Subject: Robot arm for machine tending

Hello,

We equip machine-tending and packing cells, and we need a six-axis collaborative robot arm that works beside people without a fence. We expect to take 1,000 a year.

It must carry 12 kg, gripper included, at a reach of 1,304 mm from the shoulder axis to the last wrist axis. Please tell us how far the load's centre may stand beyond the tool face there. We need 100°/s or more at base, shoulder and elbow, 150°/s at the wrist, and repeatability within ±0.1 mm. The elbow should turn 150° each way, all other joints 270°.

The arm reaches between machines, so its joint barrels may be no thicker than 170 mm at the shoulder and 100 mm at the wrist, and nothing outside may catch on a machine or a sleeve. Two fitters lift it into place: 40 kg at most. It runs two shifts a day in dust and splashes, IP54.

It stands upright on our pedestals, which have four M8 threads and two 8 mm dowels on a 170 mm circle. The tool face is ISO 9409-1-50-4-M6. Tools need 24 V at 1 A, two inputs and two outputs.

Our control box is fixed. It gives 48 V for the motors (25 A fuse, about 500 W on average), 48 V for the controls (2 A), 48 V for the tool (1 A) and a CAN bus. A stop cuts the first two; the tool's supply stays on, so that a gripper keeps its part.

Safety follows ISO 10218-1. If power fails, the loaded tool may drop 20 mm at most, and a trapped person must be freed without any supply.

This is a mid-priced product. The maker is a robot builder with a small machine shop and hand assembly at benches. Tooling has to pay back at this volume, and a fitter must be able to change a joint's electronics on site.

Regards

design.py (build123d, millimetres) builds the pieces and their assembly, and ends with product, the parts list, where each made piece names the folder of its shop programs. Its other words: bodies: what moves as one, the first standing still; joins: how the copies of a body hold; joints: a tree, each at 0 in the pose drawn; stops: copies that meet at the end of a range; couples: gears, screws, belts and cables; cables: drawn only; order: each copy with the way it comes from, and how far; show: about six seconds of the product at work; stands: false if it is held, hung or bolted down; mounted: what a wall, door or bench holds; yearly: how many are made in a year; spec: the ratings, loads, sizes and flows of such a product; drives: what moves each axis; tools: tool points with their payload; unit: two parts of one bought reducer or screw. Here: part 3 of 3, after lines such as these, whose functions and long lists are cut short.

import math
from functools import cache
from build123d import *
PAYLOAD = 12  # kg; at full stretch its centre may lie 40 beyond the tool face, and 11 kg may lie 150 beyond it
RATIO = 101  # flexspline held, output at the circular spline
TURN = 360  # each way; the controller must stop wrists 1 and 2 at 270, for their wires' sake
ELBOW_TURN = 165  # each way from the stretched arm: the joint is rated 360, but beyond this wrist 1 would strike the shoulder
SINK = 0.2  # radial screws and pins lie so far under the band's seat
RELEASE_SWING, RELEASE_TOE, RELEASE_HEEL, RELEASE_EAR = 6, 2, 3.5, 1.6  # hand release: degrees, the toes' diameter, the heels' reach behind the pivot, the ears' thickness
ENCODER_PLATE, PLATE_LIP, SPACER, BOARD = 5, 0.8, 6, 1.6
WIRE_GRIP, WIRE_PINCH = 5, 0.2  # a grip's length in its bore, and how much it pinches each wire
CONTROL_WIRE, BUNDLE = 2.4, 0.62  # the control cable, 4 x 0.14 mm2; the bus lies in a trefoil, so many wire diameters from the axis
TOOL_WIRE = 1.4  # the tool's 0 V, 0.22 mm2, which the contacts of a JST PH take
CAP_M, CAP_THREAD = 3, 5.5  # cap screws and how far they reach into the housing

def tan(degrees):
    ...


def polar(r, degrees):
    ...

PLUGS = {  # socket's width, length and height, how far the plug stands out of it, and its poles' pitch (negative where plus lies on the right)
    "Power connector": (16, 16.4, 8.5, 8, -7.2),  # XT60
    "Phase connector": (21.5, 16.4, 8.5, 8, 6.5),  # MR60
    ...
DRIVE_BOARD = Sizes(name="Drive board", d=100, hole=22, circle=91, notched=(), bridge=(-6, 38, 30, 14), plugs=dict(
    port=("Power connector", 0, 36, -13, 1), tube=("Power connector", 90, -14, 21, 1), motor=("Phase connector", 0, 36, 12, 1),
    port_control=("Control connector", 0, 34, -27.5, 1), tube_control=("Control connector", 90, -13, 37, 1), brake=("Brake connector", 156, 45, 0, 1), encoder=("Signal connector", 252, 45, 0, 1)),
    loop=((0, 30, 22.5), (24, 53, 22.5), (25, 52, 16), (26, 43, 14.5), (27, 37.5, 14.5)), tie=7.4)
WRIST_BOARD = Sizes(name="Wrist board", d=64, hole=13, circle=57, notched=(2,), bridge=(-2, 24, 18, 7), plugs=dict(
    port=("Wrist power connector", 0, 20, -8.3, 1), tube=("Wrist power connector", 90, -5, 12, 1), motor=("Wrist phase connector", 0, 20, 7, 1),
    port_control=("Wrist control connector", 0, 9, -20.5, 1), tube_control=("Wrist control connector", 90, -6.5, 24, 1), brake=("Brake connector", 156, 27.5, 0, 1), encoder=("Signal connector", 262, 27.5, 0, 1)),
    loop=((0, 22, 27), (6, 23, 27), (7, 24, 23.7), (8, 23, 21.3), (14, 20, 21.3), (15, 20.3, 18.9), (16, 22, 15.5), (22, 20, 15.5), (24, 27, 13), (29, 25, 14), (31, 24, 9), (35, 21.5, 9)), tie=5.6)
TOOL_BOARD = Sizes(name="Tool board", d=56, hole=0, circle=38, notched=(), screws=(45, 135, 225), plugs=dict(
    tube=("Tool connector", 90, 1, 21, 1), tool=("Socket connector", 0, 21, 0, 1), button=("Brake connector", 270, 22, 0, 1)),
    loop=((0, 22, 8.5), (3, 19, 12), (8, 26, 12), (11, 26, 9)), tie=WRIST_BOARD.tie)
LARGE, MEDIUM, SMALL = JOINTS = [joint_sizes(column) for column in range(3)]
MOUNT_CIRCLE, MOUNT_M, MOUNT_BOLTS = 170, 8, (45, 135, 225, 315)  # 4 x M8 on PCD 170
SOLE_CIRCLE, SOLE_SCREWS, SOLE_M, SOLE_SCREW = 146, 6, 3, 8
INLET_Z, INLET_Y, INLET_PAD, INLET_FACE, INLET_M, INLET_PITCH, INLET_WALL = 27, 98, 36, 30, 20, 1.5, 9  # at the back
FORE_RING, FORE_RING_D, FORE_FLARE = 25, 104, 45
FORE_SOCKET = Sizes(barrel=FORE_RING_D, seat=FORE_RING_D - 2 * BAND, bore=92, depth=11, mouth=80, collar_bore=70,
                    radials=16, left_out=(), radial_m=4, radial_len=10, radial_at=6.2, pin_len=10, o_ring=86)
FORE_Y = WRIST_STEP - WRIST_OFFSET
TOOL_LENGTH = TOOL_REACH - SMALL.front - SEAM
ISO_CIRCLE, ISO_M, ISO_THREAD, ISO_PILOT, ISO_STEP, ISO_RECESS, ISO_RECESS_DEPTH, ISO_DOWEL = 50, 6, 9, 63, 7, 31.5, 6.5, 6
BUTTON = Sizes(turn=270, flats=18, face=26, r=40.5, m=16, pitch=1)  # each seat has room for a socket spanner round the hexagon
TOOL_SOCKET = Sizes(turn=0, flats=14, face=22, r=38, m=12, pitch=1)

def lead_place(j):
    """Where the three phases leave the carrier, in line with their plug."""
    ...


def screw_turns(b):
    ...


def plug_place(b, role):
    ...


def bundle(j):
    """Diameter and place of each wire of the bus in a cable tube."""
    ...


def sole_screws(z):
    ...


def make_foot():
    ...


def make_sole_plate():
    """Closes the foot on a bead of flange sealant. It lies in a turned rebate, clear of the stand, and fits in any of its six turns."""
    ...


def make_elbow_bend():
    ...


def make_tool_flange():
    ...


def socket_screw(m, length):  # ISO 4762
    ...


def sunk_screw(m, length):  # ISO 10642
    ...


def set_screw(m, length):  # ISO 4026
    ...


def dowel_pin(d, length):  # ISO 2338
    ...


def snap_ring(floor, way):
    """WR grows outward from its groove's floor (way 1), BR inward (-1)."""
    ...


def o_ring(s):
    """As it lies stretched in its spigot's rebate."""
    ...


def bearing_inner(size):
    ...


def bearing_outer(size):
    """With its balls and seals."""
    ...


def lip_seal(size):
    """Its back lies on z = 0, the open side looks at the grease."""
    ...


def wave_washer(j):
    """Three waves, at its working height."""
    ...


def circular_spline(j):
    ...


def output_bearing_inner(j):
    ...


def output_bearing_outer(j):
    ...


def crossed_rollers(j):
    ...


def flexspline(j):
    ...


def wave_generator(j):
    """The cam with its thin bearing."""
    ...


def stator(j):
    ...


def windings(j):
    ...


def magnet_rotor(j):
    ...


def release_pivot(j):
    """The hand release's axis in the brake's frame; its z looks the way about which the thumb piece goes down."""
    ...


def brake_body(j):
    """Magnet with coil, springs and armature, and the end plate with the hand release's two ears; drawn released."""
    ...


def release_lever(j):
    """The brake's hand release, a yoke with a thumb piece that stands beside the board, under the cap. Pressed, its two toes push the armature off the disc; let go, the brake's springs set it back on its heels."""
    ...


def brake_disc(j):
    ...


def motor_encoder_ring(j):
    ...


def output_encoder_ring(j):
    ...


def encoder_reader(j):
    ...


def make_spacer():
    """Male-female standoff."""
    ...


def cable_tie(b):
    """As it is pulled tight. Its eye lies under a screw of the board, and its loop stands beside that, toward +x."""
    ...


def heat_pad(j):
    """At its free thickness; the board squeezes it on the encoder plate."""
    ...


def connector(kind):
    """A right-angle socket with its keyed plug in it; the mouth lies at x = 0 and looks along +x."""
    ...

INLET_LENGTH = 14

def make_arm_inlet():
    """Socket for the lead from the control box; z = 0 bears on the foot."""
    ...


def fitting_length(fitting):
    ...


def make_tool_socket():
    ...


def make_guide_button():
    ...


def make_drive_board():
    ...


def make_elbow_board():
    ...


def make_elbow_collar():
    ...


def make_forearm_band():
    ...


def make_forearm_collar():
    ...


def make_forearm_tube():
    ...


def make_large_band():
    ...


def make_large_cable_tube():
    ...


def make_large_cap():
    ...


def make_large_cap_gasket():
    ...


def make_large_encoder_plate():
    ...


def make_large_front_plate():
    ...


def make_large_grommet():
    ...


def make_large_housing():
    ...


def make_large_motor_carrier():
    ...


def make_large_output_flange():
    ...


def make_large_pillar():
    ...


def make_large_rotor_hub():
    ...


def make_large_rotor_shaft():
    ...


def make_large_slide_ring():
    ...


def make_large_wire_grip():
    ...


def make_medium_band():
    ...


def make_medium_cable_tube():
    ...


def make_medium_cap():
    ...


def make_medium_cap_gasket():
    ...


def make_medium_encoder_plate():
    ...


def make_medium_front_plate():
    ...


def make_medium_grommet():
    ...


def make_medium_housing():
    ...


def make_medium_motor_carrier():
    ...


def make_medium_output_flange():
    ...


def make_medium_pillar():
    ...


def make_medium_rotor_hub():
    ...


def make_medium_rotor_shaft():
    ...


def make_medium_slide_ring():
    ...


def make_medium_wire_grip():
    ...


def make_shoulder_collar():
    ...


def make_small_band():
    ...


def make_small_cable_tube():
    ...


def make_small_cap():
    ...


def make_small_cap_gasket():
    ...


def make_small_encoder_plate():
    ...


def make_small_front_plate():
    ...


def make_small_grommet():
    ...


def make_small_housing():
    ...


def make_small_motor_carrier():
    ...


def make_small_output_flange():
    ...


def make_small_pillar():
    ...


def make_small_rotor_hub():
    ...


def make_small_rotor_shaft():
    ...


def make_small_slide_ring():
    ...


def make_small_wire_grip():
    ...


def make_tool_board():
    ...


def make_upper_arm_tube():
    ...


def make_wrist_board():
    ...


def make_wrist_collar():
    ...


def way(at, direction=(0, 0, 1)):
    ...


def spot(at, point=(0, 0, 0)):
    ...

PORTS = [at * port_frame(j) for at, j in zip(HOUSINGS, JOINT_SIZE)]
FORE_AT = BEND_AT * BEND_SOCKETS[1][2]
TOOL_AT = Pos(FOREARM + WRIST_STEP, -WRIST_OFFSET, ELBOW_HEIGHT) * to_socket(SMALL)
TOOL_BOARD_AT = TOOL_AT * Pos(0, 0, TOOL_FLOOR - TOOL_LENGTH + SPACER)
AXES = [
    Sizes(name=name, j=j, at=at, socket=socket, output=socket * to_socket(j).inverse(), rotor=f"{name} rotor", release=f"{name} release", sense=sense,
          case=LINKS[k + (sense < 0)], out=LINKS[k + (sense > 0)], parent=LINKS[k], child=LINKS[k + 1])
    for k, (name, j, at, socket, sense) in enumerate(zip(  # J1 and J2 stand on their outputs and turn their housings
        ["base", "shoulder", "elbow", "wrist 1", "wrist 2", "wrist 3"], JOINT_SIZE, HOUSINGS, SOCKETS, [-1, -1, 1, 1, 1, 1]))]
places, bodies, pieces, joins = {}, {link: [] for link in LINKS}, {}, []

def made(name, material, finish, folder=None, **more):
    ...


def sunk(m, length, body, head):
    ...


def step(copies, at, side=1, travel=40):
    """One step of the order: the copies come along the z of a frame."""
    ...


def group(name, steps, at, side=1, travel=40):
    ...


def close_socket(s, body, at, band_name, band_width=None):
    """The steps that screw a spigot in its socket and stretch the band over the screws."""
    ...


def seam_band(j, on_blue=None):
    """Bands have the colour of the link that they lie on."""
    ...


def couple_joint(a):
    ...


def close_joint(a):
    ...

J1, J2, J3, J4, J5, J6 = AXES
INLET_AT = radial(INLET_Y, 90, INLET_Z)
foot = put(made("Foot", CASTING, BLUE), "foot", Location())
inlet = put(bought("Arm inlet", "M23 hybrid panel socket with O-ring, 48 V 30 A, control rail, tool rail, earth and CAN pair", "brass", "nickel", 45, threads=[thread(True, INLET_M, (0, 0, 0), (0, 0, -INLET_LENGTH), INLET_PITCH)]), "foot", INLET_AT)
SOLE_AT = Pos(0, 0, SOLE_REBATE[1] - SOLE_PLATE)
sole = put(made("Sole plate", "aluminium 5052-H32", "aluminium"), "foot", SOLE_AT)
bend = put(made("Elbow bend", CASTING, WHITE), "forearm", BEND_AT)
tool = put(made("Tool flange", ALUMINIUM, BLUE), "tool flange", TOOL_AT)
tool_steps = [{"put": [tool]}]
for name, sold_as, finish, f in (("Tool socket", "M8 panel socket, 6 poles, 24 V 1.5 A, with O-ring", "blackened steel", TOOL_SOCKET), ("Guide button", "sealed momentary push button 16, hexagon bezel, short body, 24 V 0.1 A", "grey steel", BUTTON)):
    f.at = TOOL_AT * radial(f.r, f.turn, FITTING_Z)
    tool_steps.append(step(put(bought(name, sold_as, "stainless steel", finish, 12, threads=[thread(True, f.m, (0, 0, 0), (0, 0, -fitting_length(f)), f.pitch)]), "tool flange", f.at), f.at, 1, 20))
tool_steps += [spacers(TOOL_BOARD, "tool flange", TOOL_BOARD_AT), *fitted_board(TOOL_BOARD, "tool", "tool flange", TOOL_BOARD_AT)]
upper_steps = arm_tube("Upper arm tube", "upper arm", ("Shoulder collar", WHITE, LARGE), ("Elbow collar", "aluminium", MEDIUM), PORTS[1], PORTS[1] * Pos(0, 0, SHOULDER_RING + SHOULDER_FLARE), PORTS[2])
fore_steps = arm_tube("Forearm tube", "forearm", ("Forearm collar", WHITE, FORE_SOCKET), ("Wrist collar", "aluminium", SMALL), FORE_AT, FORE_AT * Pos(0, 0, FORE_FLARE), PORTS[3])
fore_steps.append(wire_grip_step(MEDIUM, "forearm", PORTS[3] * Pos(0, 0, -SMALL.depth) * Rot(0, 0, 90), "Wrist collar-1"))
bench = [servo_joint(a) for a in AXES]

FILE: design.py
# Base and shoulder are joined on the bench; then the arm is built up from the foot, and the caps go on when the wires are plugged in.
order = [
    {"put": [foot]}, step(inlet, INLET_AT, 1, 25),
    *group("turret", [*bench[0], *group("shoulder joint", bench[1], J2.at), *couple_joint(J2)], J1.at), *couple_joint(J1),
    *group("upper arm tube", upper_steps, PORTS[1]), *close_socket(LARGE, "upper arm", PORTS[1], seam_band(LARGE)),
    *group("elbow joint", bench[2], PORTS[2], -1), *close_socket(MEDIUM, "upper arm", PORTS[2], seam_band(MEDIUM)),
    step(bend, J3.at, -1), *couple_joint(J3),
    *group("forearm tube", fore_steps, FORE_AT), *close_socket(FORE_SOCKET, "forearm", FORE_AT, made("Forearm band", "silicone", "#8e8e90 rubber"), FORE_RING),
    *group("wrist 1 joint", bench[3], PORTS[3], -1), *close_socket(SMALL, "forearm", PORTS[3], seam_band(SMALL)),
    *group("wrist 2 joint", bench[4], J4.at, -1), *couple_joint(J4),
    *group("wrist 3 joint", bench[5], J5.at, -1), *couple_joint(J5),
    *group("tool flange", tool_steps, J6.at, -1), *couple_joint(J6),
    *[each for a in AXES for each in close_joint(a)], step(sole, SOLE_AT, -1, 10), step([sunk(SOLE_M, SOLE_SCREW, "foot", SOLE_AT * at) for at in sole_screws(SINK)], SOLE_AT, -1, 15)]


# ================================================================ wiring
def wire(d, finish, corners):
    """A wire through (body, point) corners, each rounded to a little over three diameters, and through (body, point, run) points of a curve."""
    points = [Vector(p) for _, p, *_ in corners]
    runs = [(b - a).normalized() for a, b in zip(points, points[1:])]
    through = [(corners[0][0], points[0], runs[0])]
    for (body, _, *run), point, before, after in zip(corners[1:], points[1:], runs, runs[1:]):
        back = 3.3 * d * tan(before.get_angle(after) / 2)
        if run:
            through.append((body, point, Vector(run[0])))
        else:
            through += [(body, point - before * back, before), (body, point + after * back, after)] if back > 0.05 else [(body, point, after)]
    through.append((corners[-1][0], points[-1], runs[-1]))
    through = [b for a, b in zip([None] + through, through) if not a or (b[1] - a[1]).length > 0.5]
    return {"d": d, "finish": finish, "through": [[body, [round(v, 2) for v in point], [round(v, 3) for v in run]] for body, point, run in through]}


def plug_end(b, role, pole=0):
    """Where a wire leaves a plug, so many poles from its middle, in the board's frame."""
    _, _, high, plug, pitch = PLUGS[b.plugs[role][0]]
    return (plug_place(b, role) * Pos(plug, pole * pitch, high / 2)).position


def bus_end(j, side, core):
    """Where one wire of the bus leaves a joint's board, toward the "port" or the "tube"."""
    end = plug_end(j.board, side + "_control") if core == "control" else plug_end(j.board, side, 0.5 if core == "plus" else -0.5)
    return end + Vector(0, 0, j.z_board)


def lane(j):
    """Where the wires rise between the carrier and the port."""
    return j.carrier / 2 + 1.6 * j.bus_wire


def loop_line(b, rising):
    """The middle of the loop over a board, as points with their run and their right-hand side. It comes along the axis, rising (1) or falling (-1), bends outward,
    and winds anticlockwise to the tie."""
    rows = [(r0 + (r1 - r0) * k / (n1 - n0), BOARD + h0 + (h1 - h0) * k / (n1 - n0)) for (n0, r0, h0), (n1, r1, h1) in zip(b.loop, b.loop[1:]) for k in range(n1 - n0)]
    rows.append((b.loop[-1][1], BOARD + b.loop[-1][2]))
    first, bend, up = screw_turns(b)[0] - 45 * (len(rows) - 1), rows[0][0] / (1 + math.sqrt(2)), Vector(0, 0, 1)
    out, left, level = Vector(polar(1, first - 45)), Vector(polar(1, first + 45)), up * rows[0][1]
    line = [(level + out * bend * (1 - along) - up * rising * bend * (1 - across), out * across + up * rising * along, -left) for along, across in (polar(1, 0), polar(1, 45))]
    line += [(level + (out + left) * bend + side * bend, up.cross(side), side) for side in (Vector(polar(1, first - turn)) for turn in (135, 90, 45))]
    for k, (r, high) in enumerate(rows):
        side, (before, after) = Vector(polar(1, first + 45 * k)), (rows[k - 1], rows[k + 1]) if 0 < k < len(rows) - 1 else (rows[k], rows[k])
        run = (up.cross(side) * r * math.pi / 2 + side * (after[0] - before[0]) + up * (after[1] - before[1])).normalized()
        line.append((side * r + up * high, run, run.cross(up).normalized()))
    return line


def through_loop(b, body, at, place, end, rising):
    """One wire from its plug on a board, through the tie and round the loop to the axis; place is where it lies in the bundle there."""
    line = loop_line(b, rising)
    _, run, side = line[0]
    across, over = Vector(place).dot(side), Vector(place).dot(side.cross(run))
    loop = [(point + side * across + side.cross(run) * over, run) for point, run, side in line]
    r, high = b.loop[-1][1] + across, loop[-1][0].Z
    cut = -end.X * (1 - tan(22.5))  # beyond the tie it lies still, on the sides of an octagon
    tail = [end, end + Vector(0, 3.5, 0), (end.X, r - cut, high), (end.X + cut, r, high), (r * tan(45 - screw_turns(b)[0] / 2), r, high)]
    return [(body, spot(at, p)) for p in tail] + [(body, spot(at, point), way(at, -run)) for point, run in loop[::-1]]


def through_tube(a, core):
    """From a board's plug through its loop or its grommet, and down the cable tube to the mouth. The wires lie untwisted at zero, with a wave of slack that the twist takes up."""
    j, (x, y), end = a.j, bundle(a.j)[core][1], bus_end(a.j, "tube", core)
    sway = j.tube_bore / 2 - (BUNDLE + 0.9) * j.tube_wire
    wave = [(x + side * sway, y, j.z_holder + (j.z_out - j.z_holder) * k / 5) for k, side in enumerate((0, 1, -1, 0))]
    if j.board.loop:
        start = through_loop(j.board, a.case, a.at * Pos(0, 0, j.z_board), (x, y), end - Vector(0, 0, j.z_board), 1)
    else:
        start = [(a.case, spot(a.at, p)) for p in (end, (x, y, end.Z + 2 * (core == "control")))]
    return start + [(a.case, spot(a.at, p)) for p in wave] + [(a.out, spot(a.at, (x, y, j.z_spigot + WIRE_GRIP)))]


def backward(corners):
    return [(body, point, *([-v for v in each] for each in run)) for body, point, *run in corners[::-1]]


def through_port(a, core, toward):
    """From a board's plug past the drive into the port, on the line of a point beyond it."""
    j, end, (_, y, z) = a.j, bus_end(a.j, "port", core), spot(a.at.inverse(), toward)
    aside = 5.5 * (core == "control" and j is SMALL)  # its plug lies behind a screw and a lug
    corners = [end + Vector(2, 0, 0)] * bool(aside) + [(math.sqrt(lane(j) ** 2 - (end.Y + aside) ** 2), end.Y + aside, height) for height in (end.Z, end.Z * 0.45)]
    crossing = 2 * j.bus_wire * (core == "minus" and a in (J3, J4, J6))  # it passes in front of its neighbour
    return [(a.case, spot(a.at, p)) for p in (end, *corners, (lane(j) + crossing, y, z))]


def harness(core, finish):
    """One of the three wires of each section of the bus."""
    down = [through_tube(a, core) for a in AXES]
    mouths = [way_down[-1][1] for way_down in down]
    (x, y, _), (elbow_x, _, elbow_z) = mouths[0], mouths[2]
    arm, bend_corner = spot(PORTS[1], (*bundle(LARGE)[core][1], 0)), (elbow_x, FORE_Y - elbow_x, elbow_z)
    sections = [
        (LARGE, down[0] + [("foot", (x, y, INLET_Z + y)), ("foot", (x, INLET_Y - INLET_LENGTH, INLET_Z + y))]),
        (LARGE, down[1] + through_port(J1, core, mouths[1])[::-1]),
        (LARGE, through_port(J2, core, arm) + through_port(J3, core, arm)[::-1]),
        (MEDIUM, down[2] + [("forearm", bend_corner)] + through_port(J4, core, bend_corner)[::-1]),
        (SMALL, down[3] + through_port(J5, core, mouths[3])[::-1]),
        (SMALL, down[4] + through_port(J6, core, mouths[4])[::-1])]
    wires = [wire(bundle(j)[core][0], finish, corners) for j, corners in sections]
    if core != "plus":  # the tool has no motor rail; the loop in its flange also lets that come off far enough for a hand to reach the plug
        d, pole = (TOOL_WIRE, 1.5) if core == "minus" else (CONTROL_WIRE, -0.5)
        loop = through_loop(TOOL_BOARD, "tool flange", TOOL_BOARD_AT, spot(TOOL_BOARD_AT.inverse(), mouths[5])[:2], plug_end(TOOL_BOARD, "tube", pole), -1)
        wires.append(wire(d, finish, down[5][:-1] + backward(loop)))
    return wires


def joint_leads(a):
    """Three phases, the brake's pair and the encoders' flat cable."""
    j, b, lift = a.j, a.j.board, Vector(0, 0, a.j.z_board)
    leads = []
    for pole, colour in ((-1, "yellow"), (0, "green"), (1, "blue")):
        (x, y, _), end = spot(lead_place(j), (0, pole * (j.phase_wire + 1.5), 0)), plug_end(b, "motor", pole) + lift
        rise = max(end.X + 3.3 * j.phase_wire, math.sqrt(b.d ** 2 / 4 - end.Y ** 2) + 1.6 * j.phase_wire)
        leads.append((j.phase_wire, f"{colour} rubber", [(x, y, j.z_wall - 1.5), (x, y, j.z_rear + 5), (rise, end.Y, j.z_rear + 20), (rise, end.Y, end.Z), end]))
    for role, d, finish, start, z in (("brake", 1.2, "red rubber", j.brake, j.z_rear + 3), ("encoder", 1, "grey rubber", j.reader, j.z_reader + BOARD / 2)):
        end, turn = plug_end(b, role) + lift, b.plugs[role][1]
        out = max(math.hypot(end.X, end.Y) + 3.3 * d, b.d / 2 + 2 * d)
        leads.append((d, finish, [(*polar(start / 2, turn), z), (*polar(out, turn), z), (*polar(out, turn), end.Z), end]))
    return [wire(d, finish, [(a.case, spot(a.at, p)) for p in corners]) for d, finish, corners in leads]


def tool_leads(role, fitting, poles):
    """One wire for each pole, from a plug on the tool board to a fitting in the flange's wall."""
    rows = [k - (poles - 1) / 2 for k in range(poles)]
    return [wire(0.9, "grey rubber", [("tool flange", spot(TOOL_BOARD_AT, plug_end(TOOL_BOARD, role, pole))), ("tool flange", spot(fitting.at, (0, 1.25 * pole, -fitting_length(fitting))))]) for pole in rows]


def joint_range(a):
    stretched = 90
    return [stretched - ELBOW_TURN, stretched + ELBOW_TURN] if a is J3 else [-TURN, TURN]


def axis(a):
    return {"at": spot(a.at), "axis": way(a.at)}


def release_joint(a):
    """The brake's springs hold the lever on its heels; a thumb presses it."""
    pivot = a.at * Pos(0, 0, a.j.z_rear) * release_pivot(a.j)
    return {"name": a.release, "type": "hinge", "on": a.case, "moves": a.release, "at": spot(pivot), "axis": way(pivot), "range": [0, RELEASE_SWING], "holds_by": "hand"}


def copies(name, piece):
    return [piece.moved(at) for at in places[name]]


if __name__ == "__main__":
    assembly = Compound(children=[
        *copies("Drive board", make_drive_board()),  # Drive board
        *copies("Elbow bend", make_elbow_bend()),  # Elbow bend
        *copies("Elbow board", make_elbow_board()),  # Elbow board
        *copies("Elbow collar", make_elbow_collar()),  # Elbow collar
        *copies("Foot", make_foot()),  # Foot
        *copies("Foot band", make_large_band()),  # Foot band
        *copies("Forearm band", make_forearm_band()),  # Forearm band
        *copies("Forearm collar", make_forearm_collar()),  # Forearm collar
        *copies("Forearm tube", make_forearm_tube()),  # Forearm tube
        *copies("Large band", make_large_band()),  # Large band
        *copies("Large cable tube", make_large_cable_tube()),  # Large cable tube
        *copies("Large cap", make_large_cap()),  # Large cap
        *copies("Large cap gasket", make_large_cap_gasket()),  # Large cap gasket
        *copies("Large encoder plate", make_large_encoder_plate()),  # Large encoder plate
        *copies("Large front plate", make_large_front_plate()),  # Large front plate
        *copies("Large grommet", make_large_grommet()),  # Large grommet
        *copies("Large housing", make_large_housing()),  # Large housing
        *copies("Large motor carrier", make_large_motor_carrier()),  # Large motor carrier
        *copies("Large output flange", make_large_output_flange()),  # Large output flange
        *copies("Large pillar", make_large_pillar()),  # Large pillar
        *copies("Large rotor hub", make_large_rotor_hub()),  # Large rotor hub
        *copies("Large rotor shaft", make_large_rotor_shaft()),  # Large rotor shaft
        *copies("Large slide ring", make_large_slide_ring()),  # Large slide ring
        *copies("Large wire grip", make_large_wire_grip()),  # Large wire grip
        *copies("Medium band", make_medium_band()),  # Medium band
        *copies("Medium cable tube", make_medium_cable_tube()),  # Medium cable tube
        *copies("Medium cap", make_medium_cap()),  # Medium cap
        *copies("Medium cap gasket", make_medium_cap_gasket()),  # Medium cap gasket
        *copies("Medium encoder plate", make_medium_encoder_plate()),  # Medium encoder plate
        *copies("Medium front plate", make_medium_front_plate()),  # Medium front plate
        *copies("Medium grommet", make_medium_grommet()),  # Medium grommet
        *copies("Medium housing", make_medium_housing()),  # Medium housing
        *copies("Medium motor carrier", make_medium_motor_carrier()),  # Medium motor carrier
        *copies("Medium output flange", make_medium_output_flange()),  # Medium output flange
        *copies("Medium pillar", make_medium_pillar()),  # Medium pillar
        *copies("Medium rotor hub", make_medium_rotor_hub()),  # Medium rotor hub
        *copies("Medium rotor shaft", make_medium_rotor_shaft()),  # Medium rotor shaft
        *copies("Medium slide ring", make_medium_slide_ring()),  # Medium slide ring
        *copies("Medium wire grip", make_medium_wire_grip()),  # Medium wire grip
        *copies("Shoulder collar", make_shoulder_collar()),  # Shoulder collar

        *copies("Small band", make_small_band()),  # Small band
        *copies("Small cable tube", make_small_cable_tube()),  # Small cable tube
        *copies("Small cap", make_small_cap()),  # Small cap
        *copies("Small cap gasket", make_small_cap_gasket()),  # Small cap gasket
        *copies("Small encoder plate", make_small_encoder_plate()),  # Small encoder plate
        *copies("Small front plate", make_small_front_plate()),  # Small front plate
        *copies("Small grommet", make_small_grommet()),  # Small grommet
        *copies("Small housing", make_small_housing()),  # Small housing
        *copies("Small motor carrier", make_small_motor_carrier()),  # Small motor carrier
        *copies("Small output flange", make_small_output_flange()),  # Small output flange
        *copies("Small pillar", make_small_pillar()),  # Small pillar
        *copies("Small rotor hub", make_small_rotor_hub()),  # Small rotor hub
        *copies("Small rotor shaft", make_small_rotor_shaft()),  # Small rotor shaft
        *copies("Small slide ring", make_small_slide_ring()),  # Small slide ring
        *copies("Small wire grip", make_small_wire_grip()),  # Small wire grip
        *copies("Sole plate", make_sole_plate()),  # Sole plate
        *copies("Tool band", make_small_band()),  # Tool band
        *copies("Tool board", make_tool_board()),  # Tool board
        *copies("Tool flange", make_tool_flange()),  # Tool flange
        *copies("Upper arm tube", make_upper_arm_tube()),  # Upper arm tube
        *copies("Wrist board", make_wrist_board()),  # Wrist board
        *copies("Wrist collar", make_wrist_collar()),  # Wrist collar
        *copies("Arm inlet", make_arm_inlet()),  # Arm inlet
        *copies("Bearing 6702 inner ring", bearing_inner(SMALL.tube_bearing)),  # Bearing 6702 inner ring
        *copies("Bearing 6702 outer ring", bearing_outer(SMALL.tube_bearing)),  # Bearing 6702 outer ring
        *copies("Bearing 6704 inner ring", bearing_inner(MEDIUM.tube_bearing)),  # Bearing 6704 inner ring
        *copies("Bearing 6704 outer ring", bearing_outer(MEDIUM.tube_bearing)),  # Bearing 6704 outer ring
        *copies("Bearing 6705 inner ring", bearing_inner(LARGE.tube_bearing)),  # Bearing 6705 inner ring
        *copies("Bearing 6705 outer ring", bearing_outer(LARGE.tube_bearing)),  # Bearing 6705 outer ring
        *copies("Bearing 6706 inner ring", bearing_inner(MEDIUM.rear_bearing)),  # Bearing 6706 inner ring
        *copies("Bearing 6706 outer ring", bearing_outer(MEDIUM.rear_bearing)),  # Bearing 6706 outer ring
        *copies("Bearing 6708 inner ring", bearing_inner(LARGE.rear_bearing)),  # Bearing 6708 inner ring
        *copies("Bearing 6708 outer ring", bearing_outer(LARGE.rear_bearing)),  # Bearing 6708 outer ring
        *copies("Bearing 6808 inner ring", bearing_inner(MEDIUM.front_bearing)),  # Bearing 6808 inner ring
        *copies("Bearing 6808 outer ring", bearing_outer(MEDIUM.front_bearing)),  # Bearing 6808 outer ring
        *copies("Bearing 6810 inner ring", bearing_inner(LARGE.front_bearing)),  # Bearing 6810 inner ring
        *copies("Bearing 6810 outer ring", bearing_outer(LARGE.front_bearing)),  # Bearing 6810 outer ring
        *copies("Brake connector", connector("Brake connector")),  # Brake connector
        *copies("Cable tie 5.6", cable_tie(WRIST_BOARD)),  # Cable tie 5.6
        *copies("Cable tie 7.4", cable_tie(DRIVE_BOARD)),  # Cable tie 7.4
        *copies("Control connector", connector("Control connector")),  # Control connector
        *copies("Elbow phase connector", connector("Elbow phase connector")),  # Elbow phase connector
        *copies("Guide button", make_guide_button()),  # Guide button
        *copies("Large brake body", brake_body(LARGE)),  # Large brake body
        *copies("Large brake disc", brake_disc(LARGE)),  # Large brake disc
        *copies("Large brake lever", release_lever(LARGE)),  # Large brake lever
        *copies("Large circular spline", circular_spline(LARGE)),  # Large circular spline
        *copies("Large crossed rollers", crossed_rollers(LARGE)),  # Large crossed rollers
        *copies("Large encoder reader", encoder_reader(LARGE)),  # Large encoder reader
        *copies("Large flexspline", flexspline(LARGE)),  # Large flexspline
        *copies("Large heat pad", heat_pad(LARGE)),  # Large heat pad
        *copies("Large magnet rotor", magnet_rotor(LARGE)),  # Large magnet rotor
        *copies("Large motor encoder ring", motor_encoder_ring(LARGE)),  # Large motor encoder ring
        *copies("Large output bearing inner ring", output_bearing_inner(LARGE)),  # Large output bearing inner ring
        *copies("Large output bearing outer ring", output_bearing_outer(LARGE)),  # Large output bearing outer ring
        *copies("Large output encoder ring", output_encoder_ring(LARGE)),  # Large output encoder ring
        *copies("Large stator", stator(LARGE)),  # Large stator
        *copies("Large wave generator", wave_generator(LARGE)),  # Large wave generator
        *copies("Large wave washer", wave_washer(LARGE)),  # Large wave washer
        *copies("Large windings", windings(LARGE)),  # Large windings
        *copies("Lip seal 20x26", lip_seal(SMALL.nose_seal)),  # Lip seal 20x26
        *copies("Lip seal 26x34", lip_seal(MEDIUM.nose_seal)),  # Lip seal 26x34
        *copies("Lip seal 30x37", lip_seal(SMALL.motor_seal)),  # Lip seal 30x37
        *copies("Lip seal 35x42", lip_seal(LARGE.nose_seal)),  # Lip seal 35x42
        *copies("Lip seal 40x47", lip_seal(MEDIUM.motor_seal)),  # Lip seal 40x47
        *copies("Lip seal 50x58", lip_seal(LARGE.motor_seal)),  # Lip seal 50x58
        *copies("Medium brake body", brake_body(MEDIUM)),  # Medium brake body
        *copies("Medium brake disc", brake_disc(MEDIUM)),  # Medium brake disc
        *copies("Medium brake lever", release_lever(MEDIUM)),  # Medium brake lever
        *copies("Medium circular spline", circular_spline(MEDIUM)),  # Medium circular spline
        *copies("Medium crossed rollers", crossed_rollers(MEDIUM)),  # Medium crossed rollers
        *copies("Medium encoder reader", encoder_reader(MEDIUM)),  # Medium encoder reader
        *copies("Medium flexspline", flexspline(MEDIUM)),  # Medium flexspline
        *copies("Medium heat pad", heat_pad(MEDIUM)),  # Medium heat pad
        *copies("Medium magnet rotor", magnet_rotor(MEDIUM)),  # Medium magnet rotor
        *copies("Medium motor encoder ring", motor_encoder_ring(MEDIUM)),  # Medium motor encoder ring
        *copies("Medium output bearing inner ring", output_bearing_inner(MEDIUM)),  # Medium output bearing inner ring
        *copies("Medium output bearing outer ring", output_bearing_outer(MEDIUM)),  # Medium output bearing outer ring
        *copies("Medium output encoder ring", output_encoder_ring(MEDIUM)),  # Medium output encoder ring
        *copies("Medium stator", stator(MEDIUM)),  # Medium stator
        *copies("Medium wave generator", wave_generator(MEDIUM)),  # Medium wave generator
        *copies("Medium wave washer", wave_washer(MEDIUM)),  # Medium wave washer
        *copies("Medium windings", windings(MEDIUM)),  # Medium windings
        *copies("Phase connector", connector("Phase connector")),  # Phase connector
        *copies("Power connector", connector("Power connector")),  # Power connector
        *copies("Signal connector", connector("Signal connector")),  # Signal connector
        *copies("Small brake body", brake_body(SMALL)),  # Small brake body
        *copies("Small brake disc", brake_disc(SMALL)),  # Small brake disc
        *copies("Small brake lever", release_lever(SMALL)),  # Small brake lever
        *copies("Small circular spline", circular_spline(SMALL)),  # Small circular spline
        *copies("Small crossed rollers", crossed_rollers(SMALL)),  # Small crossed rollers
        *copies("Small encoder reader", encoder_reader(SMALL)),  # Small encoder reader
        *copies("Small flexspline", flexspline(SMALL)),  # Small flexspline
        *copies("Small heat pad", heat_pad(SMALL)),  # Small heat pad
        *copies("Small magnet rotor", magnet_rotor(SMALL)),  # Small magnet rotor
        *copies("Small motor encoder ring", motor_encoder_ring(SMALL)),  # Small motor encoder ring
        *copies("Small output bearing inner ring", output_bearing_inner(SMALL)),  # Small output bearing inner ring
        *copies("Small output bearing outer ring", output_bearing_outer(SMALL)),  # Small output bearing outer ring
        *copies("Small output encoder ring", output_encoder_ring(SMALL)),  # Small output encoder ring
        *copies("Small stator", stator(SMALL)),  # Small stator
        *copies("Small wave generator", wave_generator(SMALL)),  # Small wave generator
        *copies("Small wave washer", wave_washer(SMALL)),  # Small wave washer
        *copies("Small windings", windings(SMALL)),  # Small windings
        *copies("Snap ring BR37", snap_ring(SMALL.bore_groove, -1)),  # Snap ring BR37
        *copies("Snap ring BR52", snap_ring(MEDIUM.bore_groove, -1)),  # Snap ring BR52
        *copies("Snap ring BR65", snap_ring(LARGE.bore_groove, -1)),  # Snap ring BR65
        *copies("Snap ring WR30", snap_ring(SMALL.shaft_groove, 1)),  # Snap ring WR30
        *copies("Snap ring WR40", snap_ring(MEDIUM.shaft_groove, 1)),  # Snap ring WR40
        *copies("Snap ring WR50", snap_ring(LARGE.shaft_groove, 1)),  # Snap ring WR50
        *copies("Socket connector", connector("Socket connector")),  # Socket connector
        *copies("Spacer", make_spacer()),  # Spacer
        *copies("Tool connector", connector("Tool connector")),  # Tool connector
        *copies("Tool socket", make_tool_socket()),  # Tool socket
        *copies("Wrist control connector", connector("Wrist control connector")),  # Wrist control connector
        *copies("Wrist phase connector", connector("Wrist phase connector")),  # Wrist phase connector
        *copies("Wrist power connector", connector("Wrist power connector")),  # Wrist power connector
        *copies("Countersunk screw M3x8", sunk_screw(3, 8)),  # Countersunk screw M3x8
        *copies("Countersunk screw M4x10", sunk_screw(4, 10)),  # Countersunk screw M4x10
        *copies("Countersunk screw M5x14", sunk_screw(5, 14)),  # Countersunk screw M5x14
        *copies("O ring 130x1.5", o_ring(LARGE)),  # O ring 130x1.5
        *copies("O ring 70x1.5", o_ring(SMALL)),  # O ring 70x1.5
        *copies("O ring 86x1.5", o_ring(FORE_SOCKET)),  # O ring 86x1.5
        *copies("O ring 98x1.5", o_ring(MEDIUM)),  # O ring 98x1.5
        *copies("Pin 2.5x6", dowel_pin(2.5, 6)),  # Pin 2.5x6
        *copies("Pin 3x12", dowel_pin(3, 12)),  # Pin 3x12
        *copies("Pin 3x16", dowel_pin(3, 16)),  # Pin 3x16
        *copies("Pin 3x8", dowel_pin(3, 8)),  # Pin 3x8
        *copies("Pin 4x10", dowel_pin(4, 10)),  # Pin 4x10
        *copies("Pin 5x12", dowel_pin(5, 12)),  # Pin 5x12
        *copies("Screw M2.5x10", socket_screw(2.5, 10)),  # Screw M2.5x10
        *copies("Screw M2.5x6", socket_screw(2.5, 6)),  # Screw M2.5x6
        *copies("Screw M3x12", socket_screw(3, 12)),  # Screw M3x12
        *copies("Screw M3x14", socket_screw(3, 14)),  # Screw M3x14
        *copies("Screw M3x20", socket_screw(3, 20)),  # Screw M3x20
        *copies("Screw M3x35", socket_screw(3, 35)),  # Screw M3x35
        *copies("Screw M3x5", socket_screw(3, 5)),  # Screw M3x5
        *copies("Screw M3x6", socket_screw(3, 6)),  # Screw M3x6
        *copies("Screw M3x8", socket_screw(3, 8)),  # Screw M3x8
        *copies("Screw M4x16", socket_screw(4, 16)),  # Screw M4x16
        *copies("Screw M4x25", socket_screw(4, 25)),  # Screw M4x25
        *copies("Screw M4x40", socket_screw(4, 40)),  # Screw M4x40
        *copies("Screw M5x35", socket_screw(5, 35)),  # Screw M5x35
        *copies("Screw M5x45", socket_screw(5, 45)),  # Screw M5x45
        *copies("Sealing screw M3x12", socket_screw(CAP_M, 12)),  # Sealing screw M3x12
        *copies("Sealing screw M3x20", socket_screw(CAP_M, 20)),  # Sealing screw M3x20
        *copies("Sealing screw M3x25", socket_screw(CAP_M, 25)),  # Sealing screw M3x25
        *copies("Sealing screw M3x35", socket_screw(CAP_M, 35)),  # Sealing screw M3x35
        *copies("Sealing screw M3x40", socket_screw(CAP_M, 40)),  # Sealing screw M3x40
        *copies("Set screw M2x2.5", set_screw(2, 2.5)),  # Set screw M2x2.5
    ])

product = {
    "name": "Six-axis collaborative arm, 12 kg, 1304 mm",
    "yearly": 1000,
    "pieces": pieces,
    "bodies": bodies,
    "joins": joins,
    "joints": [joint for a in AXES for joint in (
        {"name": a.name, "type": "hinge", "on": a.parent, "moves": a.child, **axis(a), "range": joint_range(a)},
        {"name": a.rotor, "type": "hinge", "on": a.case, "moves": a.rotor, **axis(a)}, release_joint(a))],
    "stops": [{"joint": a.release, "at": end, "between": [a.brake[2], a.brake[0]]} for a in AXES for end in (0, RELEASE_SWING)],
    "couples": [{"follows": a.rotor, "drive": a.name, "ratio": a.sense * RATIO, "between": [a.gear[0], a.gear[-1]], "unit": True} for a in AXES],
    "drives": [{"joint": a.name, "by": [a.motor[0], a.motor[2]], "rated": a.j.rated, "peak": a.j.peak, "speed": a.j.speed, "brake": True} for a in AXES],
    "tools": [{"on": tool, "at": spot(TOOL_AT, (0, 0, -TOOL_LENGTH)), "payload_kg": PAYLOAD}],
    # Motor rail: 48 V DC from the control box, 500 W as a rule; the controller keeps the sum of all joints under the box's 25 A fuse. It feeds the bridges and nothing else,
    #   and braking energy goes back to the box's shunt. Red and black wires run from board to board through the cable tubes and ports: 2.5 mm2 and 30 A plugs to J3,
    #   then, behind a 15 A fuse on the elbow board, 1.5 mm2 and 15 A plugs for the wrists (9.8 A rated, 19.6 A peak). The inlet's shell earths the foot.
    # Control rail: 48 V, 1.2 A, from the box behind a 2 A fuse, and a 1 A fuse on the elbow board for the wrists (0.45 A); it runs in the white cable with the CAN pair. It feeds the brakes,
    #   and through a diode each board's reserve, from which that makes 12 V (gate drivers) and 3.3 V (controller and encoders). No motor can feed it back.
    # Tool rail: 48 V, 0.85 A, from an output of the box that is limited to 1 A and that no stop opens. It is the white cable's fourth core, and passes through the joints' boards to the tool board.
    # Stop: the drives ramp down, and then the box's two-channel contactors open the plus poles of motor rail and control rail, which closes every brake and, once the reserves are spent,
    #   takes the gate drive away, whatever the boards do. The tool keeps its supply and its outputs, and so its grip.
    # Power failure or a blown control fuse: each coil gives its current to a 75 V clamp, and the brake closes within 25 ms. The reserve keeps the bridge working for 60 ms (35 ms in the wrists),
    #   so the motor holds, or with its rail dead shorts its windings, until the brake has closed. A tool that must hold without mains needs a spring, a check valve or a permanent magnet.
    # Release by hand, without the box or any supply: take off the joint's cap and press its brake's red lever with a thumb (15 N at most); the other hand moves the link, and letting go brakes it again.
    #   All other joints stay braked. J1 carries no weight and swings the arm aside; before J2 or J3 is freed, the arm is propped or held (up to 86 N at the tool, 203 N with 12 kg).
    # Motors: three phases from the joint's own bridge; rated and peak 18.2 and 28 A at J1 and J2, 11.7 and 17 A at J3, 4.2 and 8.3 A at J4 to J6.
    #   Each bridge gives its heat through a pad, the encoder plate and the pillars to the carrier and the housing. Hybrid polymer cans (ceramics in the wrists) carry its ripple current.
    # Brakes: 48 V coils (0.25 A at most) on the control rail, with a low-side switch on the joint's board; a red pair each.
    # Encoders: both readers of a joint share one grey flat cable (3.3 V and SPI) to its board.
    # Tool: the tool board makes 24 V (1.5 A) for the tool socket, with two inputs and two outputs, and reads the guide button. Its 0 V is a 0.22 mm2 wire,
    #   soldered in the cup of J6's XT30 and crimped in the tool's plug.
    # Twist: the bus is of torsion-rated wire, and is free from its tie to its grip: 1080 at J1 and J2, 685 at J3, 760 at J4 and J5, 1000 at J6. Its loops also wind and unwind like a clock's spring.
    "cables": [*harness("plus", "red rubber"), *harness("control", "white rubber"), *harness("minus", "black rubber"), *[lead for a in AXES for lead in joint_leads(a)],
               *tool_leads("tool", TOOL_SOCKET, 6), *tool_leads("button", BUTTON, 2)],
    "order": order,
    "show": [
        {"move": {"base": -25, "shoulder": -30, "elbow": -15, "wrist 1": -45, "wrist 2": 0, "wrist 3": 60}, "seconds": 1.2},
        {"move": {"base": 0, "shoulder": 10, "elbow": 25, "wrist 1": 35, "wrist 2": 0, "wrist 3": 0}, "seconds": 1},
        {"move": {"base": 110, "shoulder": -15, "elbow": 30, "wrist 1": 60, "wrist 2": 90, "wrist 3": -180}, "seconds": 1.4},
        {"move": {"base": 130, "shoulder": -35, "elbow": -5, "wrist 1": -40, "wrist 2": 0, "wrist 3": 200}, "seconds": 2.2},
        {"move": {a.name: 0 for a in AXES}, "seconds": 1.4}],
    "stands": False,
    "mounted": [foot],
    "spec": {"grams": 33000, "volts": 48, "watts": 500, "ip": 54, "mates": [[tool, f"PCD {ISO_CIRCLE}"], [foot, f"PCD {MOUNT_CIRCLE}"]]},
}
